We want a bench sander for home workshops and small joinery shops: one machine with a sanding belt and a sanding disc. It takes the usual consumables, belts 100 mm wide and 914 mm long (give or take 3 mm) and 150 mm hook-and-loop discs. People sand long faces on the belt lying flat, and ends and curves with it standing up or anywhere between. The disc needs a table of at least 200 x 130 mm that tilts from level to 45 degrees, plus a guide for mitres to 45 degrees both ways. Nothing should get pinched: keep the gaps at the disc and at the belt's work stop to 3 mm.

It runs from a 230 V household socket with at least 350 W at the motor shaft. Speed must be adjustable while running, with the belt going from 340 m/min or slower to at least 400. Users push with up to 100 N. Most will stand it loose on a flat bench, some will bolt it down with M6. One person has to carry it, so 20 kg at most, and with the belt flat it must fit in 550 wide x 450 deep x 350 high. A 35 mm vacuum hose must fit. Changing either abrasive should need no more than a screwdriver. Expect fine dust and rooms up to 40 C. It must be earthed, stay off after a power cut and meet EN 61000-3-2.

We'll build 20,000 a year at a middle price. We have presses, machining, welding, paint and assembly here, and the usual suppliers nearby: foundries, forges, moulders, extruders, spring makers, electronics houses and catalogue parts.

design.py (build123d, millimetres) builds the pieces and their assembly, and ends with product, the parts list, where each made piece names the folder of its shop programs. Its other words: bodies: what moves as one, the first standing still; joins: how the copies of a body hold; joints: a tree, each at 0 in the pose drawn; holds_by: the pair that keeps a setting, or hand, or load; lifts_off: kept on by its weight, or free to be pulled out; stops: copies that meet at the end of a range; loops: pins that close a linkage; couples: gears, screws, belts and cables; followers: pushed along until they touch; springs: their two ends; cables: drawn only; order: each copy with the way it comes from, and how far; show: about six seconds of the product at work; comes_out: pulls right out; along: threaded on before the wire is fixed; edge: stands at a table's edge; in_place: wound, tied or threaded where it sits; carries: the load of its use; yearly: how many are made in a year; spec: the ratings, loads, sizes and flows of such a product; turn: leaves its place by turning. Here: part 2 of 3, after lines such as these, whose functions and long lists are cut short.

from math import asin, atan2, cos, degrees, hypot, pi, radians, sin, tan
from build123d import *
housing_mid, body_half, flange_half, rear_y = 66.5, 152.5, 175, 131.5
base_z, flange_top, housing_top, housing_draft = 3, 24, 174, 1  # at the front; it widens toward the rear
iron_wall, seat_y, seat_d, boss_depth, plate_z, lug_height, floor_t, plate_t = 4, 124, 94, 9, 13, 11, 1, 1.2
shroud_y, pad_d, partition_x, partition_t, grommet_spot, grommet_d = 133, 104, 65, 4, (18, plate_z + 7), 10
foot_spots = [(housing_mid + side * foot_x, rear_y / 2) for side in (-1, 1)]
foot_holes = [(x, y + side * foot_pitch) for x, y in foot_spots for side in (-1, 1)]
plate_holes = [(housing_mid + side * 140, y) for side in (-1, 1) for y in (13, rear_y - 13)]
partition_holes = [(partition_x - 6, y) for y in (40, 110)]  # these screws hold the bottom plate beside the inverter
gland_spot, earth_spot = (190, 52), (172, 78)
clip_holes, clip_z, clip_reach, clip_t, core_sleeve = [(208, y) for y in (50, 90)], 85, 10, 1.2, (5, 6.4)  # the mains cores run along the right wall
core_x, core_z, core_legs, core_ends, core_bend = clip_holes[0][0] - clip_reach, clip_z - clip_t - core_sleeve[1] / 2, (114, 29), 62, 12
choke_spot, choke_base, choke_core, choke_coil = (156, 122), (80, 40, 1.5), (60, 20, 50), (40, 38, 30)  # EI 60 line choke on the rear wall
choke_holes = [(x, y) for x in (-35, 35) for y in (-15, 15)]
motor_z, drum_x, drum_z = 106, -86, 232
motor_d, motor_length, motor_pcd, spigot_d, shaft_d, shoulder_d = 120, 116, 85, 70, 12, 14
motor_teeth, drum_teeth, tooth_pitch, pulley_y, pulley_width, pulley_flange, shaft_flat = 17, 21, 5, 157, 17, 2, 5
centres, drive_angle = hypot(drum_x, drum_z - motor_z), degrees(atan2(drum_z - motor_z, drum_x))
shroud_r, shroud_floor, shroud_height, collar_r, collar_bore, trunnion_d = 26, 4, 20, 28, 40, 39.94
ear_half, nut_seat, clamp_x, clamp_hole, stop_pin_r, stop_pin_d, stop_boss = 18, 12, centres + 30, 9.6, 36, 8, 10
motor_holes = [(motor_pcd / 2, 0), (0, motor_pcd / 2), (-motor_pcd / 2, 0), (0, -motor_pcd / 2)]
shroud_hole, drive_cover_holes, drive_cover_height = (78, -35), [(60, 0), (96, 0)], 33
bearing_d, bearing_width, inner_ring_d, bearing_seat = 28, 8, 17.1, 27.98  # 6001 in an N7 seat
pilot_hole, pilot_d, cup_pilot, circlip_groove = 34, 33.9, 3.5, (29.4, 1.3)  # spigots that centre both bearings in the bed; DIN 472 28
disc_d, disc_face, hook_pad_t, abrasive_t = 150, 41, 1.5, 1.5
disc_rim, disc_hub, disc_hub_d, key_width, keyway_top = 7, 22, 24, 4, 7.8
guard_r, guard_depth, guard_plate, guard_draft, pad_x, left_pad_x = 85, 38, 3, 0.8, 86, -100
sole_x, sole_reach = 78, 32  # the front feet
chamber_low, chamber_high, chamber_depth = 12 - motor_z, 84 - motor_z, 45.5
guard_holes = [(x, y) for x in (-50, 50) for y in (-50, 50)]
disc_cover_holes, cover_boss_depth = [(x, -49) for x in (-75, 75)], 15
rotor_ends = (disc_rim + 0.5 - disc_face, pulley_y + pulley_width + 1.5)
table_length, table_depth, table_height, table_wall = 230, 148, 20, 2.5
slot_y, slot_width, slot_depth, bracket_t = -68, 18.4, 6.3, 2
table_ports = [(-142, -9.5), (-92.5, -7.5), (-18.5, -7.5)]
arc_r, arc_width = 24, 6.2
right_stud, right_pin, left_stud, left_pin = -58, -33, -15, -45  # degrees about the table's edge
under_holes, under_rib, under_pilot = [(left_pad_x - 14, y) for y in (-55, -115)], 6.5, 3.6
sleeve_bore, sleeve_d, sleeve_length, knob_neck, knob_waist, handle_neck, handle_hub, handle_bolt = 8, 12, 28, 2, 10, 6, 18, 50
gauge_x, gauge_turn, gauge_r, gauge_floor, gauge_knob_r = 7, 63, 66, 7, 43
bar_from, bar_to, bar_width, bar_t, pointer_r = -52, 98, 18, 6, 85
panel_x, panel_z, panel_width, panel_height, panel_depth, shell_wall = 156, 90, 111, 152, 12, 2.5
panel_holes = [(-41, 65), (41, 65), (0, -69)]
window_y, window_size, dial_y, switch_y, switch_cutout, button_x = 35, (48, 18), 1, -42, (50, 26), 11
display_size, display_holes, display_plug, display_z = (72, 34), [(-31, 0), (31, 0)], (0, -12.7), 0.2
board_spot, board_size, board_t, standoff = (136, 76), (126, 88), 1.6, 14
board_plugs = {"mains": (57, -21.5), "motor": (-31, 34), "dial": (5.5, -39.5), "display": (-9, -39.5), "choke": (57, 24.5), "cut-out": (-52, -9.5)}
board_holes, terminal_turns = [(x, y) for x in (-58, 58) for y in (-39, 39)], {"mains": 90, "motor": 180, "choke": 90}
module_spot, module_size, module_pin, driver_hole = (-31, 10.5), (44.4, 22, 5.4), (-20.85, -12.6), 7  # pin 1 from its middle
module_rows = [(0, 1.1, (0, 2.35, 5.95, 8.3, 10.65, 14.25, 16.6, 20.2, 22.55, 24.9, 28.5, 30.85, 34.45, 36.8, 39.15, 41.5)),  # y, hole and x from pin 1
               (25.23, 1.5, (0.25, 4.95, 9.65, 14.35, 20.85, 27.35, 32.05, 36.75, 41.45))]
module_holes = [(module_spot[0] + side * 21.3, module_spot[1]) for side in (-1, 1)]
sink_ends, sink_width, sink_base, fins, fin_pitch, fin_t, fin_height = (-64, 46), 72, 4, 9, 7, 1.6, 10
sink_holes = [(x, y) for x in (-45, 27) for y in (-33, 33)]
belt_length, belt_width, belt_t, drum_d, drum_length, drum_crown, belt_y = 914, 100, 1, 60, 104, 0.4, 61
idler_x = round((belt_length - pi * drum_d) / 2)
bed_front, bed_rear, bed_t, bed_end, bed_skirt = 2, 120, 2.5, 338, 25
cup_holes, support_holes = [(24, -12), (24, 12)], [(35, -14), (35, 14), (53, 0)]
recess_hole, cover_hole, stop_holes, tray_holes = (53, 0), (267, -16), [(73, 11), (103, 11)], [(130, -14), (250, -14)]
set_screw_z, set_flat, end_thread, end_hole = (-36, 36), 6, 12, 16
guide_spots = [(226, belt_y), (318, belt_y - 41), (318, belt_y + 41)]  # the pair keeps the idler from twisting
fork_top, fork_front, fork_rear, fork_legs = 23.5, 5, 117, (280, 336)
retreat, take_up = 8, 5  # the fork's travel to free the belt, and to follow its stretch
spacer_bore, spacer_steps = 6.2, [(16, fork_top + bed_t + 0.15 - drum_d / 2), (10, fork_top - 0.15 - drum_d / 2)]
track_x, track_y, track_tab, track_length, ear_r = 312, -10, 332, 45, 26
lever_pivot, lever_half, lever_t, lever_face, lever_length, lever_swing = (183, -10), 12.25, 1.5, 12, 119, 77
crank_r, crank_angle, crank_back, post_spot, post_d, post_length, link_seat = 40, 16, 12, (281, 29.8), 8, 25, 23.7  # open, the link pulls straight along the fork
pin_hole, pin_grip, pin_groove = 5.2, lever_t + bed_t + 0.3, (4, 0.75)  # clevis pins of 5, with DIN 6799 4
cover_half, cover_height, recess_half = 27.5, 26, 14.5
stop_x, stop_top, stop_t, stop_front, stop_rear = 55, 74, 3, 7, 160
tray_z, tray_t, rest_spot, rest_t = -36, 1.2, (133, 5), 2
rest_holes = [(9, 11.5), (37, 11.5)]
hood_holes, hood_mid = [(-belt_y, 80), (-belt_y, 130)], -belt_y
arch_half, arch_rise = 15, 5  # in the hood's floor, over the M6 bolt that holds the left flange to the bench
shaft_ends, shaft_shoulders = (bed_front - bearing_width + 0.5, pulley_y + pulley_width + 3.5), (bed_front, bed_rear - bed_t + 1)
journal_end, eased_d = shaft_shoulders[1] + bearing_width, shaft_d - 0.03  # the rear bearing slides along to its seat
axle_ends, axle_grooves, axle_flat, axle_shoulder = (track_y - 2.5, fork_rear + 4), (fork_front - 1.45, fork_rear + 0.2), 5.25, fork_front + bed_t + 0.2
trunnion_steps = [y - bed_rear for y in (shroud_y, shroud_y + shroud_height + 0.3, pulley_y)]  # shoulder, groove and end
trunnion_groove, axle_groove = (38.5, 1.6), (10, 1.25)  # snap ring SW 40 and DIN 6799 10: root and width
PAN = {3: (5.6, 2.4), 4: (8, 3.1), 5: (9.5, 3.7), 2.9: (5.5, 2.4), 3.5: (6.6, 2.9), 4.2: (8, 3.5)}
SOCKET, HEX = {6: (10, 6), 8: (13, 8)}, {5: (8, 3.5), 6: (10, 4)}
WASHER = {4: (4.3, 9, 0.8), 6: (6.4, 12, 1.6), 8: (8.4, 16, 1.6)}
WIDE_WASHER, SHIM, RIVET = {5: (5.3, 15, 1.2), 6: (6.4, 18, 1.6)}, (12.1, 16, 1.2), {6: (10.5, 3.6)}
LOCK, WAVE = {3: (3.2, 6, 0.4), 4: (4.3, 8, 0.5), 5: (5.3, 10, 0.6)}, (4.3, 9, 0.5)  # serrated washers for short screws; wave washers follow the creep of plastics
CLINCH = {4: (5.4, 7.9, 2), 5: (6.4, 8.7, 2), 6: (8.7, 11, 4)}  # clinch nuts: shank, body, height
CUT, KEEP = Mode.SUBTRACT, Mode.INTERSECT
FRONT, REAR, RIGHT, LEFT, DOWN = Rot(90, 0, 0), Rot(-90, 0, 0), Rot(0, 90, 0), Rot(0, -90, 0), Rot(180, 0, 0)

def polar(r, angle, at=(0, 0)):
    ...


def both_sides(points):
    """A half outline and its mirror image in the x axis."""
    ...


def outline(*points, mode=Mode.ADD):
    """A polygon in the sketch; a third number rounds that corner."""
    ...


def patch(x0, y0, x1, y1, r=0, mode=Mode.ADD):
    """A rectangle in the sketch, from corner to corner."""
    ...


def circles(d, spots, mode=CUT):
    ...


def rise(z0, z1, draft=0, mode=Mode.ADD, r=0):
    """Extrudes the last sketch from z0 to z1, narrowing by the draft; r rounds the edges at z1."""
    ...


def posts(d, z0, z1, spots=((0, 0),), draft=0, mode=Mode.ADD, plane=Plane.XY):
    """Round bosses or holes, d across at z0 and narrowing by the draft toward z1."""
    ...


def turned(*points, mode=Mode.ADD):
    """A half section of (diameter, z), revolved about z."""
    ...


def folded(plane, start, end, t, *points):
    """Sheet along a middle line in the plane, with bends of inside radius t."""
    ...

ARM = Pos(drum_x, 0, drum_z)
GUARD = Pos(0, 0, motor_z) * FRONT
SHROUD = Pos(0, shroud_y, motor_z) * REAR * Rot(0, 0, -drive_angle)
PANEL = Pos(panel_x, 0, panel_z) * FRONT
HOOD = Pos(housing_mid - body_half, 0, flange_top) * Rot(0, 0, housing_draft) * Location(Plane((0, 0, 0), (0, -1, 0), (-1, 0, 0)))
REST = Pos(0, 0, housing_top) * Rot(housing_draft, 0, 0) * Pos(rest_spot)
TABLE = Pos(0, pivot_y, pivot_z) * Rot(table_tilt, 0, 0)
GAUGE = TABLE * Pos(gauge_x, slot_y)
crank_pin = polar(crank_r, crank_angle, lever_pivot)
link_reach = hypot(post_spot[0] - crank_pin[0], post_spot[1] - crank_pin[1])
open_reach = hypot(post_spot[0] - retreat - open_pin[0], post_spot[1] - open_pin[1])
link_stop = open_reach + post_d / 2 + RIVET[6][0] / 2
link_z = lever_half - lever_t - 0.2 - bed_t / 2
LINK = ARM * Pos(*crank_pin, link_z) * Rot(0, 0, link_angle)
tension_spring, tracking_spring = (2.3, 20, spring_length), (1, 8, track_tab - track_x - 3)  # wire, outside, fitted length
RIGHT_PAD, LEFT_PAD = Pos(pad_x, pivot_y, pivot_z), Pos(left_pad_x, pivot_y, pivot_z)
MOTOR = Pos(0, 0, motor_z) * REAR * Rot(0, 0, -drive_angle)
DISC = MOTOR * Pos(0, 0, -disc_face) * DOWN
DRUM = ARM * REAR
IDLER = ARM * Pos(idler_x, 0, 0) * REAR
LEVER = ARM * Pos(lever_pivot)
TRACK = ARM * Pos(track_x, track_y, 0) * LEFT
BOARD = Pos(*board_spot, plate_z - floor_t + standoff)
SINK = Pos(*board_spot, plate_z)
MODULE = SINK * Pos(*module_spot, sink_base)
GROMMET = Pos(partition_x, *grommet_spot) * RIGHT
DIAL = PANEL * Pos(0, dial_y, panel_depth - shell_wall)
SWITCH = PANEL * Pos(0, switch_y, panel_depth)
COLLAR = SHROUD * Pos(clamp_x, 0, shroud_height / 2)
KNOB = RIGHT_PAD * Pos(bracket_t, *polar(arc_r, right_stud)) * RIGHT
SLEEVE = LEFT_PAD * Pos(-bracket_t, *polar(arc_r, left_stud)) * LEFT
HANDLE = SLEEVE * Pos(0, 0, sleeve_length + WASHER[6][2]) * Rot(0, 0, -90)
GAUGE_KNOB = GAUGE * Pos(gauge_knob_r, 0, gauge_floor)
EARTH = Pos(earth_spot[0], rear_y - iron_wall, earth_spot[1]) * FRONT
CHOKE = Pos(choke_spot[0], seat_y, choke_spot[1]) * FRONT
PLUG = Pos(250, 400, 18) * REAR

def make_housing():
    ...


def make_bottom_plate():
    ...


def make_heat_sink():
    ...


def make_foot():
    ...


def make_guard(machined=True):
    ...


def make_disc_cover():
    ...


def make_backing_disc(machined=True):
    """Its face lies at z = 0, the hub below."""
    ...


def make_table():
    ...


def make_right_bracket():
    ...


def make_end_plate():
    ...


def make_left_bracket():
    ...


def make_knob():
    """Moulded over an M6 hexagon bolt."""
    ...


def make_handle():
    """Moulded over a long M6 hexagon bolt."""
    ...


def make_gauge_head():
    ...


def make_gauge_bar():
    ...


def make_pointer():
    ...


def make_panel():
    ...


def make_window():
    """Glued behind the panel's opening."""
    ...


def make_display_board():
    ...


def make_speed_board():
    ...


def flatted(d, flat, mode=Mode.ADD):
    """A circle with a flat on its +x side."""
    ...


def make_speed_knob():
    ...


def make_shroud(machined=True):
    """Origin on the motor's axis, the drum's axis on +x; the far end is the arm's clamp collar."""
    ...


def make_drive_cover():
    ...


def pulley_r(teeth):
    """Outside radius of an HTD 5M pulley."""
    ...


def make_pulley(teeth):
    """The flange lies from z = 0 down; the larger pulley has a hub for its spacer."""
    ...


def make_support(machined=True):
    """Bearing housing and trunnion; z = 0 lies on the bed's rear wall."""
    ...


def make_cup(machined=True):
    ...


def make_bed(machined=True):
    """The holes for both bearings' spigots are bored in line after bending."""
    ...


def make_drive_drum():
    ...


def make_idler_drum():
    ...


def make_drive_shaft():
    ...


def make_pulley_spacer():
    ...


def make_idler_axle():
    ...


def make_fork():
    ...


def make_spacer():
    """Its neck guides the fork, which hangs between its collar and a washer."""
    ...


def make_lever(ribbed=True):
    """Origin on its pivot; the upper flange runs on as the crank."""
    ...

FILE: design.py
def make_link():
    """Its shoulders push the spring; the rivet behind its slot draws the idler back."""
    near, far = link_reach - retreat, open_reach + 0.1
    with BuildPart() as link:
        with BuildSketch():
            outline(*both_sides([(-7.5, 7.5, 7), (link_seat - 14, 7.5), (link_seat - 4, 10.5), (link_seat, 10.5, 1), (link_seat, 7.2), (link_stop + 6.5, 7.2, 6.5)]))
            circles(pin_hole, [(0, 0)])
            circles(6.1, [(link_stop, 0)])
            with Locations(((near + far) / 2, 0)):
                SlotCenterToCenter(far - near, post_d + 0.2, mode=CUT)
        extrude(amount=bed_t / 2, both=True)
    return link.part


def make_tube(bore, outside, length):
    """A washer, sleeve, spacer or coil spring."""
    with BuildPart() as tube:
        turned((bore, 0), (outside, 0), (outside, length), (bore, length))
    return tube.part


def make_sleeve():
    return make_tube(sleeve_bore, sleeve_d, sleeve_length)

def make_spring(wire, outside, length):
    return make_tube(outside - 2 * wire, outside, length)


def make_tracking_wheel():
    """Moulded over an M5 hexagon bolt."""
    bolt = make_hex_bolt(5, track_length)
    with BuildPart() as wheel:
        with BuildSketch():
            Circle(14)
            with PolarLocations(16.5, 8, 22.5):
                Circle(4, mode=CUT)
        rise(5.5, -3, 1)
        with BuildSketch():  # cored
            Circle(10)
        rise(5.5, -0.5, 2, CUT)
        posts(12.5, -0.5, 5.5, draft=2)
        add(bolt, mode=CUT)
    return wheel.part


def make_side_cover():
    left, right, gap = -24, idler_x + 23, (track_x - 17, track_x + 13)

    def body(inset):
        top = cover_height - inset
        with BuildPart() as part:
            with BuildSketch(Plane.YZ):
                side = [(cover_half - inset, 0), (25.5 - inset, 19.5 - inset / 2), (16.5 - inset / 3, top)]
                outline(*side, *[(-y, z) for y, z in reversed(side)])
            extrude(amount=right + 5, both=True)
            ends = [(left, 8), (left + 9, 22), (left + 50, 45), (right - 50, 45), (right - 9, 22), (right, 8)]
            for grow, draft in ((-inset, 1.5), (2.3 - 1.15 * inset, 31)):  # faceted ends on a low skirt
                with BuildSketch():
                    outline(*both_sides(ends))
                    if grow:
                        offset(amount=grow, kind=Kind.INTERSECTION)
                rise(0, cover_height, draft, KEEP)
            with BuildSketch():  # gap for the tracking wheel
                patch(gap[0] - inset - 1, -40, gap[1] + inset + 1, 40)
            rise(cover_height, 9 - inset, 3, CUT)
        return part.part

    def recess(grow):
        outline((42 - grow, -recess_half - grow, recess_half - 1 + grow), (195.5 + grow, -recess_half - grow, 1.5 + grow),
                (195.5 + grow, recess_half + grow, 1.5 + grow), (42 - grow, recess_half + grow, recess_half - 1 + grow))

    outside, room = body(0), body(shell_wall)
    with BuildPart() as cover:
        add(outside)
        add(room, mode=CUT)
        with BuildSketch():  # grip grooves on both bevels
            for side in (-1, 1):
                for x in (86, 113, 140, 167):
                    patch(x - 1.2, side * 17.5, x + 1.2, side * 24.5)
                for x in (224, 241, 258, 275):
                    outline((x, side * 17.5), (x + 6, side * 17.5), (x + 14, side * 24.5), (x + 8, side * 24.5))
        add(extrude(amount=cover_height, mode=Mode.PRIVATE) - Pos(0, 0, -1.3) * outside - Box(900, 90, 36, mode=Mode.PRIVATE), mode=CUT)
        with BuildSketch():  # the recess's wall grows shallower toward the lever's pivot
            recess(2)
        wall = Pos(0, 0, cover_height - 2) * extrude(amount=cover_height - 2, taper=1.2, mode=Mode.PRIVATE).mirror(Plane.XY)
        add(wall.split(Plane((42, 0, 3), z_dir=(-0.13, 0, 1))))
        add(wall.split(Plane((recess_hole[0] + 7, 0, 0), z_dir=(-1, 0, 0.1))) & Box(140, 40, 16, mode=Mode.PRIVATE))  # floor for a screw from the front
        with BuildSketch():
            recess(0)
        rise(cover_height, shell_wall, 1.2, CUT)
        posts(4.5, 0, shell_wall, [recess_hole], mode=CUT)
        with BuildSketch():
            patch(gap[0] + 1, -16, gap[1] + 4.5, 16, 2)
        rise(cover_height, 0, 1.2, CUT)
        posts(7.4, cover_height - 2, 0, [cover_hole], 0.6)
        posts(2.9, 0, cover_height - 3.5, [cover_hole], 0.5, CUT)
    return cover.part


def make_work_stop():
    t, face, top, foot = stop_t, stop_x - stop_t / 2, stop_top - stop_t / 2, drum_d / 2 - stop_t / 2
    with BuildPart() as stop:
        folded(Plane.XZ, -stop_front, -stop_rear, t, (-51, top), (face, top), (face, foot), (stop_x + 32, foot))
        with BuildSketch(Plane.YZ.offset(stop_x - 5)):  # the face stands clear of the belt
            edge = drum_d / 2 + belt_t + 1.4
            outline((0, 0), (0, edge), (bed_rear - 8, edge, 5), (bed_rear - 2, edge + 5, 5), (bed_rear + 2 * t, edge + 5, 4.9), (bed_rear + 2 * t, 0))  # round relief at the foot
        extrude(amount=40, mode=CUT)
        for edge, inward in ((stop_front, t), (stop_rear, -t)):  # a flap at each end, with its corner relief
            with BuildSketch():
                patch(30, edge - inward, stop_x + 1, edge + 2.5 * inward)
            rise(stop_top - 2.5 * t, stop_top, mode=CUT)
            folded(Plane.YZ, 32, stop_x - 6, t, (edge + 3 * inward, top), (edge + inward / 2, top), (edge + inward / 2, 39))
        folded(Plane.YZ, stop_x + 4, stop_x + 32, t, (bed_rear + 3 * t, foot), (bed_rear + t / 2, foot), (bed_rear + t / 2, 21))
        with BuildSketch(Plane.XZ.offset(-bed_rear)):  # its round holes keep the gap to the belt within 3
            end = stop_holes[1][0] + 10
            outline((stop_x + 4, 22.5), (stop_x + 4, 12, 6), (stop_x + 9, 0, 3), (end, 0, 4), (end, 22.5, 4))
            circles(6.4, stop_holes)
        extrude(amount=-t)
    return stop.part


def make_tray():
    t, bottom, end = tray_t, tray_z + tray_t / 2, idler_x + 5
    with BuildPart() as tray:
        folded(Plane.YZ, 22, end, t, (bed_front + t / 2, -bed_skirt), (bed_front + t / 2, bottom), (bed_rear + t / 2, bottom), (bed_rear + t / 2, -bed_skirt))
        with BuildSketch(Plane.XZ.offset(-bed_rear)):  # fixing ears
            for x, z in tray_holes:
                outline((x - 14, -bed_skirt - 1), (x + 14, -bed_skirt - 1), (x + 7, z + 7, 5), (x - 7, z + 7, 5))
            circles(5.5, tray_holes)
        extrude(amount=-t)
    return tray.part


def make_arm_rest():
    t = rest_t
    with BuildPart() as rest:
        folded(Plane.YZ, 0, 44, t, (t / 2, round(drum_z + tray_z - REST.position.Z, 1)), (t / 2, t / 2), (18, t / 2))
        with BuildSketch(Plane.XZ.offset(1)):
            patch(30, -1, 45, 30)
        extrude(amount=-3 * t - 1, mode=CUT)
        posts(4.5, 0, t, rest_holes, mode=CUT)
    return rest.part


def make_hood():
    """Its rim lies on the housing's left end at z = 0; y is up and the viewer's side +x."""
    top, depth, drum = 241, 37, HOOD.inverse() * ARM

    def body(inset):
        front, rear, bottom, r = -6 - inset, 2 * hood_mid + 5 + inset, 6 + inset, 5 - inset
        bolt, half = -foot_spots[0][1], arch_half + inset * tan(radians(22.5))
        arch = [(bolt - half - arch_rise, bottom, r), (bolt - half, bottom + arch_rise, 2 + inset), (bolt + half, bottom + arch_rise, 2 + inset), (bolt + half + arch_rise, bottom, r)]
        with BuildPart() as part:
            with BuildSketch():  # the low arm lies over the guard's dust window
                outline((rear, top + 9), (rear, bottom, r), *arch, (0.5 + inset, bottom, 1 + inset), (0.5 + inset, inset - 11, r), (33.5 - inset, inset - 11, r),
                        (33.5 - inset, 28 - 0.7 * inset, r), (front, 43 - 0.7 * inset, 2 + inset), (front, top + 9))
            rise(0, depth + 1, 1.2)
            with BuildSketch(Plane.YZ):
                outline((-15, 0), (top + 9, 0), (top + 9, depth - inset), (186, depth - inset), (111, 28 - inset), (-15, 24 - inset))
            extrude(amount=130, both=True, mode=KEEP)
        return part.part

    outside, room, port = body(0), body(shell_wall), [(hood_mid, 37)]
    with BuildPart() as hood:
        add(outside)
        add(room, mode=CUT)
        with BuildSketch():  # a funnel throttles the belt's air, so that the disc gets its share
            for side in (-1, 1):
                SlotCenterPoint((hood_mid + side * 40, 120), (hood_mid + side * 21, 104), 2.4)
        add(Pos(0, 0, 32) * extrude(amount=32, taper=0.6, mode=Mode.PRIVATE).mirror(Plane.XY) & outside)
        with BuildSketch(Plane.YZ):  # room for the belt to slide off
            y = drum.position.Y
            outline((y - 35, -1), (top + 20, -1), (top + 20, 45), (top - 0.5, 45), (top, depth - shell_wall), (y - 33.5, depth - shell_wall, 32))
        extrude(amount=130, both=True, mode=CUT)
        posts(35.6, 24, 56, port, 0.6)  # for a 35 mm hose
        posts(30.6, 20, 56, port, 0.6, CUT)
        for spot, height in zip(hood_holes, (26, 29)):
            posts(15, height, 0, [spot], 1.2)
            posts(10.6, height + 4, 3, [spot], 1.2, CUT)
        posts(4.5, 0, 3, hood_holes, mode=CUT)
    return hood.part


# Bought units and standard parts


def make_clinch_nut(d):
    shank, body, height = CLINCH[d]
    with BuildPart() as nut:
        turned((d, -0.9), (shank, -0.9), (shank, 0), (body, 0), (body, height), (d, height))
    return nut.part


def make_front_foot():
    with BuildPart() as foot:
        turned((0, 0), (10, 0), (8.4, -3.5), (0, -3.5))
    return foot.part


def make_motor():
    with BuildPart() as motor:
        turned((14.1, 2.5), (spigot_d - 0.02, 2.5), (spigot_d - 0.02, 0), (104, 0), (104, -6), (motor_d, -14), (motor_d, 14 - motor_length), (100, 4 - motor_length), (44, 4 - motor_length), (40, -motor_length), (14.1, -motor_length))
        posts(6, 0, -14, motor_holes, mode=CUT)
    return motor.part


def make_rotor():
    (start, end), shoulder = rotor_ends, disc_hub - disc_face
    with BuildPart() as rotor:
        turned((0, start + 14), (5, start + 14), (5, start), (shaft_d - 0.02, start), (shaft_d - 0.02, shoulder), (shoulder_d, shoulder), (shoulder_d, pulley_y), (shaft_d, pulley_y),
               (shaft_d, end), (5, end), (5, end - 14), (0, end - 14))
        with BuildSketch():
            patch(4, 0.02 - key_width / 2, shaft_d / 2 + 1.5, key_width / 2 - 0.02)
        rise(start + 1, shoulder - 1)
        with BuildSketch():
            patch(shaft_flat, -9, 9, 9)
        rise(pulley_y, end, mode=CUT)
    return rotor.part


def make_belt(r0, r1, length, t, width):
    """A band round two wheels, the second on +x."""
    with BuildPart() as belt:
        with BuildSketch():
            angle = 90 - degrees(asin((r0 - r1) / length))
            for grow, mode in ((t, Mode.ADD), (0, CUT)):
                a, b = polar(r0 + grow, angle), polar(r1 + grow, angle, (length, 0))
                with BuildLine():
                    Line(a, b)
                    ThreePointArc(a, (-r0 - grow, 0), (a[0], -a[1]))
                    Line((a[0], -a[1]), (b[0], -b[1]))
                    ThreePointArc(b, (length + r1 + grow, 0), (b[0], -b[1]))
                make_face(mode=mode)
        extrude(amount=width / 2, both=True)
    return belt.part


def make_abrasive_disc():
    with BuildPart() as disc:
        posts(disc_d, 0, abrasive_t)
    return disc.part

def make_power_module():
    """Its cooling face lies at z = 0, and its leads pass through the board."""
    length, width, height = module_size
    with BuildPart() as module:
        with BuildSketch():
            Rectangle(length, width)
            circles(3.3, [(x - module_spot[0], 0) for x, _ in module_holes])
        extrude(amount=height)
        for y, hole, places in module_rows:
            row = module_pin[1] + y
            with BuildSketch(*[Plane.YZ.offset(module_pin[0] + x) for x in places]):
                patch(row / 2, 3, row, 3.5)
                patch(row - 0.25, 3, row + 0.25, standoff - floor_t - sink_base + board_t + 1)
            extrude(amount=hole / 2 - 0.1, both=True)
    return module.part


def make_grommet():
    with BuildPart() as grommet:
        turned((6, -1.5), (13.6, -1.5), (13.6, 0), (grommet_d, 0), (grommet_d, partition_t), (13.6, partition_t), (13.6, partition_t + 1.5), (6, partition_t + 1.5))
    return grommet.part


def make_choke():
    """The core on its base, which lies at z = 0."""
    coil = make_choke_coil()
    with BuildPart() as choke:
        with BuildSketch():
            RectangleRounded(*choke_base[:2], 3)
            circles(4.5, choke_holes)
        extrude(amount=choke_base[2])
        with Locations((0, 0, choke_base[2] + choke_core[2] / 2)):
            Box(*choke_core)
        add(coil, mode=CUT)
    return choke.part


def make_choke_coil():
    """The taped winding on its bobbin, round the middle limb."""
    with BuildPart() as coil:
        with Locations((0, 0, choke_base[2] + choke_core[2] / 2)):
            Box(*choke_coil)
            Box(choke_core[0] / 3, choke_core[1], choke_coil[2], mode=CUT)
    return coil.part


def make_core_sleeve():
    """It takes the live and neutral cores from the gland over the board to the switch."""
    (rear, front), (bore, outside) = core_legs, core_sleeve
    with BuildPart() as sleeve:
        with BuildLine(Plane.YZ):
            FilletPolyline((rear, core_ends), (rear, core_z), (front, core_z), (front, core_ends), radius=core_bend)
        with BuildSketch(Plane((0, rear, core_ends))):
            Circle(outside / 2)
            Circle(bore / 2, mode=CUT)
        sweep()
    return sleeve.part

def make_core_clip():
    """Origin on its screw, at the face of the lug."""
    loop = [(-clip_reach, core_z - clip_z)]
    with BuildPart() as clip:
        with BuildSketch(Plane.XZ):
            patch(-clip_reach, -2 * clip_t, 5, 0)
            circles(core_sleeve[1] + 2 * clip_t, loop, Mode.ADD)
            circles(core_sleeve[1], loop)
        extrude(amount=5, both=True)
        posts(4.3, 0, -2 * clip_t, mode=CUT)
    return clip.part


def make_switch():
    (width, height), buttons = switch_cutout, [(-button_x, 0), (button_x, 0)]
    with BuildPart() as switch:
        with BuildSketch():
            RectangleRounded(56, 32, 2)
        rise(0, 6, 4)
        with BuildSketch():
            Rectangle(width - 0.4, height - 0.4)
        rise(0, -36)
        with BuildSketch(Plane.XZ):  # barbs and blade terminals
            for side in (-1, 1):
                outline((side * 24, -shell_wall), (side * (width / 2 + 0.5), -shell_wall), (side * 24, -12))
        extrude(amount=5, both=True)
        with Locations((0, 0, -40)), GridLocations(24, 12, 2, 2):
            Box(6.3, 0.8, 8)
        with BuildSketch():
            with Locations(*buttons):
                Rectangle(19, 21)
        rise(6, 0, mode=CUT)
    return switch.part


def make_button(height):
    with BuildPart() as button:
        with BuildSketch():
            RectangleRounded(18.6, 20.6, 1.5)
        rise(2, height)
        chamfer(button.faces().sort_by(Axis.Z)[-1].edges(), 1)
    return button.part


def make_potentiometer():
    with BuildPart() as pot:
        turned((0, -12), (24, -12), (24, 0), (10, 0), (10, 9), (6.05, 9), (6.05, 0), (0, 0))
        with Locations((0, -14, -3)), GridLocations(7, 0, 3, 1):
            Box(3, 12, 0.6)
    return pot.part


def make_pot_shaft():
    with BuildPart() as shaft:
        posts(6, 0, 11)
        with BuildSketch():
            flatted(6, 1.5)
        rise(11, shell_wall + 0.5 + 17)
    return shaft.part


def make_gland():
    with BuildPart() as gland:
        turned((7, -8), (16, -8), (16, 0), (21, 0), (21, 19), (15, 25), (7, 25))
    return gland.part


def make_plug():  # CEE 7/7, drawn without its earth contacts
    with BuildPart() as plug:
        turned((0, 0), (11, 0), (15, 22), (36, 34), (36, 52), (0, 52))
        posts(4.8, 52, 71, [(-9.5, 0), (9.5, 0)])
    return plug.part


def make_screw(heads, d, length):
    head, height = heads[d]
    with BuildPart() as screw:
        turned((0, -length), (0.8 * d, -length), (d, 0.1 * d - length), (d, 0), (head, 0), (head, height, height * (0.1 if heads is SOCKET else 0.55)), (0, height))
        with BuildSketch():
            if heads is PAN:
                Rectangle(d, d / 5)
                Rectangle(d / 5, d)
            else:
                RegularPolygon(0.38 * d, 6, major_radius=False)
        rise(height, height / 2, mode=CUT)
    return screw.part


def make_nut(d, flats, height):
    with BuildPart() as nut:
        with BuildSketch():
            RegularPolygon(flats / 2, 6, major_radius=False)
            if d:
                Circle(d / 2, mode=CUT)
        extrude(amount=height)
    return nut.part


def make_hex_bolt(d, length):
    head = make_nut(0, *HEX[d])
    with BuildPart() as bolt:
        add(head)
        posts(d, 0, -length)
    return bolt.part


def make_pin(d, length):
    """A grooved pin, stud or set screw, drawn plain from z = 0 to its length."""
    with BuildPart() as pin:
        posts(d, 0, length)
    return pin.part


def make_rivet(d, grip):
    r, height = RIVET[d][0] / 2, RIVET[d][1]
    with BuildPart() as rivet:
        with BuildSketch(Plane.XZ):
            with BuildLine():
                Polyline((r, 0), (d / 2, 0), (d / 2, -grip / 2), (0, -grip / 2), (0, height))
                TangentArc((0, height), (r, 0), tangent=(1, 0))
            make_face()
        revolve(axis=Axis.Z)
        mirror(about=Plane.XY.offset(-grip / 2))
    return rivet.part


def make_clevis_pin():
    """Its head bears at z = 0."""
    root, width = pin_groove
    with BuildPart() as pin:
        turned((0, 1.5), (8, 1.5), (8, 0), (5, 0), (5, -pin_grip), (root, -pin_grip), (root, -pin_grip - width), (5, -pin_grip - width), (5, -6.5), (0, -6.5))
    return pin.part


def make_clip(inside, outside, t, mouth=8.4):
    """A retaining ring, open toward +x."""
    with BuildPart() as clip:
        with BuildSketch():
            Circle(outside / 2)
            Circle(inside / 2, mode=CUT)
            patch(0, -mouth / 2, outside, mouth / 2, mode=CUT)
        extrude(amount=t)
    return clip.part


if __name__ == "__main__":
    inner, outer = make_tube(shaft_d, inner_ring_d, bearing_width), make_tube(inner_ring_d + 0.1, bearing_d, bearing_width)
    m3, m4, m5, m4_short = make_screw(PAN, 3, 16), make_screw(PAN, 4, 10), make_screw(PAN, 5, 12), make_screw(PAN, 4, 8)
    end_screw, end_washer, m6_washer = make_screw(PAN, 5, 10), make_tube(*WIDE_WASHER[5]), make_tube(*WASHER[6])
    st42, knob, knob_bolt = make_screw(PAN, 4.2, 9.5), make_knob(), make_hex_bolt(6, 16)
    housing_screw, foot, spacer = make_screw(SOCKET, 6, 25), make_foot(), make_spacer()
    lock, wave = {d: make_tube(*size) for d, size in LOCK.items()}, make_tube(*WAVE)
    on_lock, on_wave = {d: Pos(0, 0, size[2]) for d, size in LOCK.items()}, Pos(0, 0, WAVE[2])

    washer, guide_z, pulleys_end = WASHER[6][2], drum_d / 2 - bed_t, pulley_y + pulley_flange + pulley_width
    guide_washer_z = guide_z + spacer_steps[1][1]
    drum_ends = (belt_y - drum_length / 2, belt_y + drum_length / 2)
    bearings = [DRUM * Pos(0, 0, z) for z in (bed_front - bearing_width, shaft_shoulders[1])]
    bearings += [IDLER * Pos(0, 0, z) for z in (drum_ends[0], drum_ends[1] - bearing_width)]
    shaft_screws = [DISC * Pos(0, 0, -disc_rim), MOTOR * Pos(0, 0, pulleys_end), DRUM * Pos(0, 0, pulleys_end + pulley_flange), ARM * Pos(0, bed_front - bearing_width, 0) * FRONT]
    lever_pins = [LEVER * Pos(0, 0, lever_half + 0.2 + bed_t) * Rot(0, 0, 180), ARM * Pos(*crank_pin, link_z - bed_t / 2) * Rot(0, 0, 90) * DOWN]
    post_end = ARM * Pos(*post_spot, fork_top - bed_t - post_length)

    def on_bed(y, spots):
        """Places on a wall of the bed, facing out of it."""
        return [ARM * Pos(x, y, z) * (FRONT if y < belt_y else REAR) for x, z in spots]

    plate_seats = [Pos(x, y, plate_z - floor_t) * DOWN for x, y in plate_holes + partition_holes]
    guard_seats = [GUARD * Pos(x, y, guard_plate) for x, y in guard_holes]
    cover_seats = [GUARD * Pos(x, y, chamber_depth + plate_t) for x, y in disc_cover_holes]
    hood_seats, recess_seat = [HOOD * Pos(x, y, 3) for x, y in hood_holes], on_bed(bed_front - shell_wall, [recess_hole])[0]
    tray_seats = on_bed(bed_rear + tray_t, tray_holes)
    sink_seats = [SINK * Pos(x, y, -floor_t) * DOWN for x, y in sink_holes]
    choke_seats = [CHOKE * Pos(x, y, choke_base[2]) for x, y in choke_holes]

    assembly = Compound(children=[
        Pos() * make_housing(),  # Housing-1
        Pos(0, 0, plate_z - floor_t) * make_bottom_plate(),  # Bottom plate-1
        *[place * lock[4] for place in plate_seats],  # Plate washer
        *[place * on_lock[4] * m4 for place in plate_seats],  # Plate screw
        *[Pos(x, y, 0) * foot for x, y in foot_spots],  # Foot
        *[Pos(x, y, flange_top - iron_wall - 3) * DOWN * m4_short for x, y in foot_holes],  # Foot screw
        MOTOR * Pos(0, 0, seat_y) * make_motor(),  # Motor-1
        MOTOR * make_rotor(),  # Motor shaft-1
        SHROUD * make_shroud(),  # Drive shroud-1
        *[SHROUD * Pos(x, y, shroud_floor) * m6_washer for x, y in (*motor_holes, shroud_hole)],  # Shroud washer
        *[SHROUD * Pos(x, y, shroud_floor + washer) * housing_screw for x, y in motor_holes],  # Motor screw
        SHROUD * Pos(*shroud_hole, shroud_floor + washer) * make_screw(SOCKET, 6, 16),  # Shroud screw-1
        SHROUD * Pos(centres - stop_pin_r, 0, -stop_boss) * make_pin(stop_pin_d, 2 * stop_boss),  # Stop pin-1
        COLLAR * Pos(0, -ear_half, 0) * FRONT * make_tube(*WASHER[8]),  # Collar washer-1
        COLLAR * Pos(0, -ear_half - WASHER[8][2], 0) * FRONT * make_screw(SOCKET, 8, 40),  # Clamp bolt-1
        COLLAR * Pos(0, nut_seat, 0) * REAR * make_nut(8, 13, 6.8),  # Clamp nut-1
        DRUM * Pos(0, 0, journal_end) * make_pulley_spacer(),  # Pulley spacer-1
        MOTOR * Pos(0, 0, pulley_y + pulley_flange) * make_pulley(motor_teeth),  # Motor pulley-1
        DRUM * Pos(0, 0, pulleys_end) * DOWN * make_pulley(drum_teeth),  # Drum pulley-1
        MOTOR * Pos(0, 0, pulley_y + pulley_flange + pulley_width / 2) * make_belt(pulley_r(motor_teeth), pulley_r(drum_teeth), centres, 1.7, 15),  # Drive belt-1
        *[place * end_washer for place in shaft_screws],  # End washer
        *[place * Pos(0, 0, WIDE_WASHER[5][2]) * end_screw for place in shaft_screws],  # End screw
        SHROUD * Pos(0, 0, shroud_height) * make_drive_cover(),  # Drive cover-1
        *[SHROUD * Pos(x, y, shroud_height + 2.5) * st42 for x, y in drive_cover_holes],  # Drive cover screw
        GUARD * make_guard(),  # Disc guard-1
        *[Pos(side * sole_x, 0, base_z) * Rot(-guard_draft, 0, 0) * Pos(0, -sole_reach, 0) * make_front_foot() for side in (-1, 1)],  # Front foot
        *[place * lock[5] for place in guard_seats],  # Guard washer
        *[place * on_lock[5] * m5 for place in guard_seats],  # Guard screw
        *[pad * Pos(0, *polar(arc_r, a)) * out * Pos(0, 0, bracket_t - 0.2) * make_pin(6, -10) for pad, a, out in ((RIGHT_PAD, right_pin, RIGHT), (LEFT_PAD, left_pin, LEFT))],  # Guide pin
        DISC * make_backing_disc(),  # Backing disc-1
        DISC * make_tube(17, disc_d, hook_pad_t),  # Hook pad-1
        DISC * Pos(0, 0, hook_pad_t) * make_abrasive_disc(),  # Abrasive disc-1
        GUARD * Pos(0, 0, chamber_depth) * make_disc_cover(),  # Disc cover-1
        *[place * lock[4] for place in cover_seats],  # Disc cover washer
        *[place * on_lock[4] * m4 for place in cover_seats],  # Disc cover screw
        HOOD * make_hood(),  # Dust hood-1
        *[place * wave for place in hood_seats],  # Hood washer
        *[place * on_wave * m4_short for place in hood_seats],  # Hood screw
        REST * make_arm_rest(),  # Arm rest-1
        *[REST * Pos(x, y, rest_t) * m4_short for x, y in rest_holes],  # Rest screw
        ARM * make_bed(),  # Bed-1
        *[place * DOWN * make_clinch_nut(4) for place in on_bed(bed_front + bed_t, [*cup_holes, recess_hole])],  # Cup nut
        *[place * DOWN * make_clinch_nut(5) for place in on_bed(bed_rear - bed_t, tray_holes)],  # Tray nut
        *[place * DOWN * make_clinch_nut(6) for place in on_bed(bed_rear - bed_t, support_holes + stop_holes)],  # Bed nut
        *[ARM * Pos(x, y, drum_d / 2) * DOWN * make_pin(6, 20) for x, y in guide_spots],  # Guide stud
        *[ARM * Pos(x, y, guide_z) * spacer for x, y in guide_spots],  # Guide spacer
        *[ARM * Pos(x, y, guide_washer_z) * DOWN * make_tube(*WIDE_WASHER[6]) for x, y in guide_spots],  # Guide washer
        *[ARM * Pos(x, y, guide_washer_z - washer) * DOWN * make_nut(6, 10, 7) for x, y in guide_spots],  # Guide nut
        ARM * make_fork(),  # Idler fork-1
        ARM * Pos(*post_spot, fork_top) * DOWN * make_pin(5, 35),  # Post stud-1
        post_end * make_tube(5.2, post_d, post_length),  # Spring post-1
        post_end * DOWN * make_nut(5, 8, 6.2),  # Post nut-1
        LEVER * make_lever(),  # Tension lever-1
        LINK * make_link(),  # Link-1
        LINK * Pos(link_stop, 0, bed_t / 2) * make_rivet(6, bed_t),  # Link stop-1
        LINK * Pos(link_seat, 0, 0) * RIGHT * make_spring(*tension_spring),  # Tension spring-1
        *[place * make_clevis_pin() for place in lever_pins],  # Lever pin
        *[place * Pos(0, 0, -pin_grip - 0.025) * DOWN * make_clip(pin_groove[0], 9, 0.7, 3.4) for place in lever_pins],  # Lever clip
        ARM * Pos(track_tab + bed_t, track_y, 0) * RIGHT * make_nut(5, 8, 4.7),  # Tracking nut-1
        TRACK * make_tracking_wheel(),  # Tracking wheel-1
        TRACK * make_hex_bolt(5, track_length),  # Tracking bolt-1
        TRACK * Pos(0, 0, track_x - track_tab) * make_spring(*tracking_spring),  # Tracking spring-1
        IDLER * make_idler_axle(),  # Idler axle-1
        IDLER * Pos(0, 0, belt_y) * make_idler_drum(),  # Idler drum-1
        *[IDLER * Pos(0, 0, z) * make_tube(*SHIM) for z in (drum_ends[0] - SHIM[2], drum_ends[1])],  # Shim
        *[IDLER * Pos(0, 0, z + 0.025) * make_clip(axle_groove[0], 20, 1.2) for z in axle_grooves],  # Axle clip
        DRUM * make_drive_shaft(),  # Drive shaft-1
        DRUM * Pos(0, 0, belt_y) * make_drive_drum(),  # Drive drum-1
        *[ARM * Pos(set_flat + 8, belt_y + z, 0) * RIGHT * make_pin(6, -8) for z in set_screw_z],  # Set screw
        *[place * inner for place in bearings],  # Bearing inner ring
        *[place * outer for place in bearings],  # Bearing outer ring
        ARM * Pos(0, bed_front, 0) * FRONT * make_cup(),  # Bearing cup-1
        DRUM * Pos(0, 0, bed_front) * make_clip(23.6, circlip_groove[0], 1.2),  # Cup circlip-1
        *[place * m4_short for place in on_bed(bed_front - 3, cup_holes)],  # Cup screw
        DRUM * Pos(0, 0, bed_rear) * make_support(),  # Bearing support-1
        *[place * make_screw(SOCKET, 6, 12) for place in on_bed(bed_rear + 5.5, support_holes)],  # Support screw
        DRUM * Pos(0, 0, bed_rear + trunnion_steps[1] + 0.05) * make_clip(trunnion_groove[0], 43.1, 1.5),  # Trunnion clip-1
        ARM * Pos(0, bed_front, 0) * FRONT * make_side_cover(),  # Side cover-1
        on_bed(bed_front + bed_t, [cover_hole])[0] * DOWN * make_screw(PAN, 3.5, 13),  # Side cover screw-1
        recess_seat * wave,  # Recess washer-1
        recess_seat * on_wave * m4_short,  # Recess screw-1
        DRUM * Pos(0, 0, belt_y) * make_belt(drum_d / 2, drum_d / 2, idler_x, belt_t, belt_width),  # Abrasive belt-1
        ARM * make_tray(),  # Tray-1
        *[place * lock[5] for place in tray_seats],  # Tray washer
        *[place * on_lock[5] * make_screw(PAN, 5, 8) for place in tray_seats],  # Tray screw
        ARM * make_work_stop(),  # Work stop-1

        *[place * m6_washer for place in on_bed(bed_rear + stop_t, stop_holes)],  # Stop washer
        *[place * make_screw(SOCKET, 6, 12) for place in on_bed(bed_rear + stop_t + washer, stop_holes)],  # Stop screw
        TABLE * make_table(),  # Table-1
        TABLE * Pos(pad_x, 0, 0) * make_right_bracket(),  # Right bracket-1
        TABLE * Pos(left_pad_x, 0, 0) * make_left_bracket(),  # Left bracket-1
        TABLE * Pos(pad_x - table_length, 0, 0) * make_end_plate(),  # End plate-1
        *[TABLE * Pos(x, y, z) * way * make_screw(PAN, 3.5, 13) for x, way in ((pad_x + bracket_t, RIGHT), (pad_x - table_length - plate_t, LEFT)) for y, z in table_ports],  # Table screw
        *[TABLE * Pos(x, y, -table_height - bracket_t) * DOWN * st42 for x, y in under_holes],  # Bracket screw
        *[place * m6_washer for place in (KNOB, SLEEVE * Pos(0, 0, sleeve_length), GAUGE_KNOB)],  # Clamp washer
        KNOB * Pos(0, 0, washer) * knob,  # Table knob-1
        GAUGE_KNOB * Pos(0, 0, washer) * knob,  # Gauge knob-1
        *[place * Pos(0, 0, washer + knob_neck) * knob_bolt for place in (KNOB, GAUGE_KNOB)],  # Knob bolt
        SLEEVE * make_sleeve(),  # Handle sleeve-1
        HANDLE * make_handle(),  # Lock handle-1
        HANDLE * Pos(0, 0, handle_neck) * make_hex_bolt(6, handle_bolt),  # Handle bolt-1
        GAUGE * make_gauge_bar(),  # Gauge bar-1
        GAUGE * Pos(0, 0, 0.2 - bar_t) * make_pin(6, 12),  # Gauge pin-1

        GAUGE * Rot(0, 0, -gauge_turn) * make_gauge_head(),  # Gauge head-1
        GAUGE * Pos(pointer_r, 0, 0) * make_pointer(),  # Pointer-1
        GAUGE * Pos(pointer_r, 0, 1) * make_screw(PAN, 4, 6),  # Pointer screw-1
        PANEL * make_panel(),  # Control panel-1
        *[PANEL * Pos(x, y, panel_depth - 4) * m3 for x, y in panel_holes],  # Panel screw
        PANEL * Pos(0, window_y, panel_depth - shell_wall - 1) * make_window(),  # Display window-1
        PANEL * Pos(0, window_y, display_z - board_t) * make_display_board(),  # Display board-1
        *[PANEL * Pos(x, window_y + y, display_z - board_t) * DOWN * make_screw(PAN, 2.9, 9.5) for x, y in display_holes],  # Display screw
        DIAL * make_potentiometer(),  # Potentiometer-1
        DIAL * make_pot_shaft(),  # Potentiometer shaft-1
        DIAL * Pos(0, 0, shell_wall) * make_nut(10, 16, 5),  # Potentiometer nut-1
        DIAL * Pos(0, 0, shell_wall + 0.5) * make_speed_knob(),  # Speed knob-1
        DIAL * Pos(0, 0, shell_wall + 10) * make_tube(9.8, 10.8, 4),  # Knob ring-1
        SWITCH * make_switch(),  # Switch-1
        SWITCH * Pos(-button_x, 0, 0) * make_button(11),  # Stop button-1
        SWITCH * Pos(button_x, 0, 0) * make_button(6.5),  # Start button-1
        BOARD * make_speed_board(),  # Speed board-1
        *[BOARD * Pos(x, y, -standoff) * make_tube(3, 4.2, standoff) for x, y in board_holes],  # Standoff
        *[BOARD * Pos(x, y, board_t) * make_screw(PAN, 3, 6) for x, y in board_holes],  # Board screw
        SINK * make_heat_sink(),  # Heat sink-1
        *[place * lock[3] for place in sink_seats],  # Sink washer
        *[place * on_lock[3] * make_screw(PAN, 3, 6) for place in sink_seats],  # Sink screw
        MODULE * make_power_module(),  # Power module-1
        *[SINK * Pos(x, y, sink_base + module_size[2]) * make_screw(PAN, 3, 10) for x, y in module_holes],  # Module screw
        GROMMET * make_grommet(),  # Grommet-1
        Pos(gland_spot[0], rear_y, gland_spot[1]) * REAR * make_gland(),  # Cord gland-1
        Pos(gland_spot[0], rear_y - iron_wall, gland_spot[1]) * FRONT * make_nut(16, 19, 3),  # Gland nut-1
        EARTH * lock[4],  # Earth washer-1
        EARTH * on_lock[4] * make_tube(*WASHER[4]),  # Earth tag-1
        EARTH * on_lock[4] * Pos(0, 0, WASHER[4][2]) * make_screw(PAN, 4, 6),  # Earth screw-1
        Pos(core_x, 0, 0) * make_core_sleeve(),  # Core sleeve-1
        *[Pos(x, y, clip_z) * make_core_clip() for x, y in clip_holes],  # Core clip
        *[Pos(x, y, clip_z - 2 * clip_t) * DOWN * m4 for x, y in clip_holes],  # Clip screw
        CHOKE * make_choke(),  # Line choke-1
        CHOKE * make_choke_coil(),  # Choke coil-1
        *[place * lock[4] for place in choke_seats],  # Choke washer
        *[place * on_lock[4] * m4_short for place in choke_seats],  # Choke screw
        PLUG * make_plug(),  # Plug-1
    ])

IRON, DIE_CAST, EXTRUDED, SHEET, STRONG_SHEET, NYLON = "cast iron", "aluminium A380", "aluminium 6063-T6", "steel DC01", "structural steel S355", "PA6-GF30"
BLACK, BLACK_PLASTIC, GREEN, ZINC = "black paint", "black plastic", "#5aaa1e plastic", "zinc steel"
made = {
    "Housing": (IRON, BLACK), "Bottom plate": ("galvanised steel DX51D", ZINC), "Foot": ("rubber NR", "black rubber"),
    "Drive shroud": (DIE_CAST, BLACK), "Drive cover": ("ABS", BLACK_PLASTIC), "Motor pulley": ("sintered steel", "blackened steel"),
    "Drum pulley": ("sintered steel", "blackened steel"), "Disc guard": (DIE_CAST, BLACK), "Backing disc": (DIE_CAST, "aluminium"),
    "Disc cover": (SHEET, BLACK), "Dust hood": ("ABS", BLACK_PLASTIC), "Arm rest": (SHEET, BLACK), "Bed": ("mild steel S235", BLACK),
    "Guide spacer": ("sintered bronze", "bronze"), "Idler fork": (SHEET, "blackened steel"), "Tension lever": (STRONG_SHEET, ZINC), "Link": (SHEET, ZINC),
    "Tension spring": ("spring steel", "steel"), "Tracking spring": ("spring steel", "steel"), "Tracking wheel": (NYLON, BLACK_PLASTIC),
    "Idler axle": ("steel C45", "blackened steel"), "Idler drum": (EXTRUDED, "#202020 anodised aluminium"), "Drive shaft": ("steel C45", "blackened steel"),
    "Drive drum": (EXTRUDED, "aluminium"), "Bearing cup": (DIE_CAST, "aluminium"), "Bearing support": (DIE_CAST, "aluminium"),
    "Side cover": ("ABS", GREEN), "Tray": (SHEET, BLACK), "Work stop": (STRONG_SHEET, BLACK), "Table": (EXTRUDED, "#c9c9cb anodised aluminium"),
    "Right bracket": (SHEET, BLACK), "Left bracket": (STRONG_SHEET, BLACK), "End plate": (SHEET, BLACK), "Table knob": (NYLON, GREEN),
    "Handle sleeve": ("mild steel S235", "blackened steel"), "Lock handle": (NYLON, GREEN), "Gauge bar": ("mild steel S235", ZINC),
    "Gauge head": ("ABS", BLACK_PLASTIC), "Pointer": (SHEET, ZINC), "Control panel": ("ABS V0", BLACK_PLASTIC), "Display window": ("PC", "#8a8378 plastic"),
    "Display board": ("FR4", "green"), "Speed board": ("FR4", "green"), "Speed knob": ("ABS", BLACK_PLASTIC),
    "Heat sink": (EXTRUDED, "aluminium"), "Pulley spacer": ("steel C45", "blackened steel"),
}
standard = {
    "Plate screw": "ISO7045 M4x10", "Foot screw": "ISO7045 M4x8", "Front foot": "FOOT 10x3.5", "Shroud washer": "ISO7089 M6", "Motor screw": "ISO4762 M6x25",
    "Shroud screw": "ISO4762 M6x16", "Collar washer": "ISO7089 M8", "Clamp bolt": "ISO4762 M8x40", "Clamp nut": "ISO4032 M8", "End screw": "ISO7045 M5x10", "Drive cover screw": "TAPPING 4.2x9.5",
    "Guard screw": "ISO7045 M5x12", "Disc cover screw": "ISO7045 M4x10", "Hood screw": "ISO7045 M4x8", "Rest screw": "ISO7045 M4x8",
    "Cup nut": "CLINCH M4", "Tray nut": "CLINCH M5", "Bed nut": "CLINCH M6", "Guide stud": "STUD M6x20", "Guide nut": "ISO7040 M6", "Post stud": "STUD M5x35",
    "Post nut": "ISO7040 M5", "Lever clip": "DIN6799 4", "Recess screw": "ISO7045 M4x8", "Sink screw": "ISO7045 M3x6", "Module screw": "ISO7045 M3x10",
    "Tracking nut": "ISO4032 M5",
    "Link stop": "RIVET 6x2.5", "Tracking bolt": "ISO4017 M5x45", "Axle clip": "DIN6799 10", "Set screw": "ISO4026 M6x8", "Cup screw": "ISO7045 M4x8",
    "Support screw": "ISO4762 M6x12", "Side cover screw": "TAPPING 3.5x13", "Tray screw": "ISO7045 M5x8", "Stop washer": "ISO7089 M6", "Stop screw": "ISO4762 M6x12",
    "Table screw": "TAPPING 3.5x13", "Bracket screw": "TAPPING 4.2x9.5", "Clamp washer": "ISO7089 M6", "Knob bolt": "ISO4017 M6x16", "Handle bolt": "ISO4017 M6x50",
    "Pointer screw": "ISO7045 M4x6", "Panel screw": "ISO7045 M3x16", "Display screw": "TAPPING 2.9x9.5",
    "Potentiometer nut": "ISO4035 M10x0.75", "Standoff": "STANDOFF M3x14", "Board screw": "ISO7045 M3x6", "Cord gland": "GLAND M16", "Earth screw": "ISO7045 M4x6",
    "Clip screw": "ISO7045 M4x10", "Choke screw": "ISO7045 M4x8", "Hood washer": "DIN137 M4", "Recess washer": "DIN137 M4",
}
serrated = {"Earth washer": 4, "Plate washer": 4, "Guard washer": 5, "Disc cover washer": 4, "Tray washer": 5, "Sink washer": 3, "Choke washer": 4}
MOTOR_UNIT = "three-phase induction motor 230 V delta 400 W 2980 rpm for an inverter, two shaft ends, with thermal cut-out"
CHOKE_UNIT = "line choke 8 mH 4.5 A (9 A peak), EI 60, with two leads"
BEARING = "sealed ball bearing 6001-2RS"
SWITCH_UNIT, POT_UNIT = "no-volt release switch, two poles, 250 V 6 A", "potentiometer 10k, 24 mm, with plastic bush and 6 mm shaft, insulated for mains"


def bought(name, material, finish, **more):
    return {"bought": name, "material": material, "finish": finish, **more}


def thread(d, pitch, start, end, male=False):
    return {"male": male, "d": d, "pitch": pitch, "from": start, "to": end}


def at(place, *point):
    """A point of a placed piece, in the product's frame."""
    return list((place * Pos(*point)).position)


def way(place, *direction):
    return list((place * Pos(*direction)).position - place.position)


def copies(name, *numbers):
    return [f"{name}-{n}" for n in numbers or (1,)]


pieces = {name: {"folder": name.lower().replace(" ", "_"), "material": material, "finish": finish} for name, (material, finish) in made.items()}
pieces["Gauge knob"] = pieces["Table knob"] | {"finish": BLACK_PLASTIC}
pieces |= {name: {"bought": size} for name, size in standard.items()}
pieces |= {name: bought(f"serrated lock washer DIN 6798 M{d}", "spring steel", ZINC) for name, d in serrated.items()}
pieces["Disc cover screw"]["finish"] = pieces["Disc cover washer"]["finish"] = pieces["Tracking nut"]["finish"] = "blackened steel"
pieces |= {
    "Motor": bought(MOTOR_UNIT, "steel", "dark grey paint", grams=3600, threads=[thread(6, 1, (x, y, 0), (x, y, -14)) for x, y in motor_holes]),
    "Motor shaft": bought(MOTOR_UNIT, "steel", "steel", threads=[thread(5, 0.8, (0, 0, z), (0, 0, z + k)) for z, k in zip(rotor_ends, (14, -14))]),
    "Bearing inner ring": bought(BEARING, "bearing steel 100Cr6", "steel"),
    "Bearing outer ring": bought(BEARING, "bearing steel 100Cr6", "steel"),
    "Drive belt": bought("toothed belt HTD 400-5M-15", "rubber CR", "black rubber"),
    "Abrasive belt": bought("sanding belt 100 x 914, P80", "fabric", "#8c4038 paint"),
    "Abrasive disc": bought("sanding disc 150, P80, hook and loop", "fabric", "#96453c paint"),
    "Hook pad": bought("self-adhesive hook pad 150", "fabric", "light grey plastic"),
    "Power module": bought("three-phase IGBT module STGIPS10K60T 600 V 10 A, with thermal paste", "PPS-GF40", BLACK_PLASTIC, grams=13),
    "Grommet": bought("grommet 6 x 10 for a wall of 4", "rubber CR", "black rubber"),
    "Line choke": bought(CHOKE_UNIT, "steel", "steel", grams=380),
    "Choke coil": bought(CHOKE_UNIT, "PA6-GF30 V0", "yellow plastic", grams=120),
    "Core sleeve": bought("silicone-glass sleeving 5 x 0.7, 180 C", "silicone", "black rubber"),
    "Core clip": bought("nylon P-clip 6.4 for M4", "PA6 V0", BLACK_PLASTIC),
    "Lever pin": bought("clevis pin 5 x 6.5, grooved for DIN 6799 4", "steel", ZINC),
    "Cup circlip": bought("circlip DIN 472 28 x 1.2", "spring steel", "blackened steel", flexible=True),
    "Stop pin": bought("grooved pin ISO 8745 8 x 20", "steel", "steel"),
    "Guide pin": bought("grooved pin ISO 8745 6 x 10", "steel", "steel"),
    "Gauge pin": bought("grooved pin ISO 8745 6 x 12", "steel", "steel"),
    "End washer": bought("wide washer ISO 7093 M5", "steel", ZINC),
    "Guide washer": bought("wide washer ISO 7093 M6", "steel", ZINC),
    "Shim": bought("support washer 12 x 16 x 1.2", "steel", "blackened steel"),
    "Spring post": bought("round spacer 5.2 x 8 x 25", "steel", ZINC),
    "Trunnion clip": bought("snap ring SW 40 x 1.5", "spring steel", "blackened steel", flexible=True),
    "Potentiometer": bought(POT_UNIT, "PBT-GF30 V0", BLACK_PLASTIC, grams=14, threads=[thread(10, 0.75, (0, 0, 9), (0, 0, 0), True)]),
    "Potentiometer shaft": bought(POT_UNIT, "PA6", BLACK_PLASTIC),
    "Knob ring": bought("spring clip ring for a knob hub of 10 mm", "spring steel", "blackened steel", flexible=True),
    "Switch": bought(SWITCH_UNIT, "PA6 V0", "#f2cd12 plastic", grams=70),
    "Stop button": bought(SWITCH_UNIT, "PA6 V0", "#e0312b plastic"),
    "Start button": bought(SWITCH_UNIT, "PA6 V0", "#12936c plastic"),
    "Gland nut": bought("gland lock nut M16 x 1.5", "brass", "brass", threads=[thread(16, 1.5, (0, 0, 0), (0, 0, 3))]),
    "Earth tag": bought("ring terminal M4", "brass", "brass"),
    "Plug": bought("mains plug CEE 7/7 with cord 3 x 1 mm2", "PVC", BLACK_PLASTIC),
}

X, Y, Z, FORE, AFT, BELOW = [1, 0, 0], [0, 1, 0], [0, 0, 1], [0, -1, 0], [-1, 0, 0], [0, 0, -1]


def put(direction, travel, *names):
    """A step of assembly; a name without a number stands for all copies of that piece."""
    return {"put": everything(*names), "from": direction, "travel": travel}


def everything(*names):
    return [c for n in names for c in ([n] if n[-1].isdigit() or n[0] == "@" else [f"{n}-{k + 1}" for k in range(counts.get(n, 1))])]


def group(name, first, *steps):
    return {"group": name, "steps": [{"put": everything(first)}, *steps]}


def bearing(n):
    return f"Bearing inner ring-{n}", f"Bearing outer ring-{n}"


def end_fixing(n, direction):
    return put(direction, 30, f"End washer-{n}"), put(direction, 30, f"End screw-{n}")


def wire(colour, d, *points):
    return {"d": d, "finish": f"{colour} plastic", "through": [["frame", list(point), direction] for point, direction in points]}


def on_board(plug, dx=0):
    x, y = board_plugs[plug]
    return at(BOARD, x + dx, y, board_t), BELOW


def terminal(plug, pole):
    """A wire's way into the side of a terminal block, from the board's edge."""
    place = BOARD * Pos(board_plugs[plug]) * Rot(0, 0, terminal_turns[plug]) * Pos(7.5 * pole, 0)
    return (at(place, 0, -11, 14), BELOW), (at(place, 0, -4, board_t + 4), way(place, 0, 1, 0))


def to_motor(r, angle, y):
    """A strand's way through the grommet and into the motor."""
    strand = GROMMET * Pos(polar(r, angle))
    x, z = polar(motor_d / 2, -60, (0, motor_z))
    return (at(strand, 0, 0, 8), AFT), (at(strand, 0, 0, -5), AFT), ([x, y, z], [-0.5, 0, 0.87])


def motor_wire(pole):
    """Over the board and through the partition."""
    return wire("black", 2.4, *leaving(*terminal("motor", pole)), ([84 - 3 * pole, 45, 52], FORE), *to_motor(1.5, 120 * pole, 30 + 4 * pole))


def mains_core(colour, side):
    """From the gland through the sleeve to the switch."""
    x, (rear, front), bend = core_x + 1.25 * side, core_legs, core_z - core_bend
    sleeved = (rear, core_ends, Z), (rear, bend, Z), (rear - core_bend, core_z, FORE), (front + core_bend, core_z, FORE), (front, bend, BELOW), (front, core_ends, BELOW)
    return wire(colour, 2.4, (gland, FORE), *[([x, y, z], direction) for y, z, direction in sleeved], blade(12, -6 * side))


def blade(x, y):
    """A wire's way into its flag receptacle on the switch."""
    return at(SWITCH, x + 3, y, -43), AFT


def leaving(*points):
    return [(point, [-v for v in direction]) for point, direction in reversed(points)]


counts = dict.fromkeys(["Choke screw", "Foot screw", "Motor screw", "Guard screw", "Standoff", "Board screw", "Sink screw"], 4)
counts |= dict.fromkeys(["Foot", "Front foot", "Tray nut", "Guide pin", "Drive cover screw", "Disc cover screw", "Hood screw", "Rest screw", "Shim", "Axle clip",
                         "Set screw", "Cup screw", "Tray screw", "Stop washer", "Stop screw", "Bracket screw", "Display screw", "Lever pin", "Lever clip", "Module screw", "Core clip", "Clip screw"], 2)
counts |= dict.fromkeys(["Guide stud", "Guide spacer", "Guide washer", "Guide nut", "Cup nut", "Support screw", "Panel screw"], 3)
counts |= {"Shroud washer": 5, "Bed nut": 5, "Table screw": 6, "Plate screw": 6}
counts |= {f"{name} washer": counts[f"{name} screw"] for name in ("Plate", "Guard", "Disc cover", "Hood", "Tray", "Sink", "Choke")}
gland = [gland_spot[0], rear_y - 8, gland_spot[1]]
table_z = way(TABLE, 0, 0, 1)

product = {
    "name": "Belt and disc sander",
    "yearly": 20000,
    "pieces": pieces,
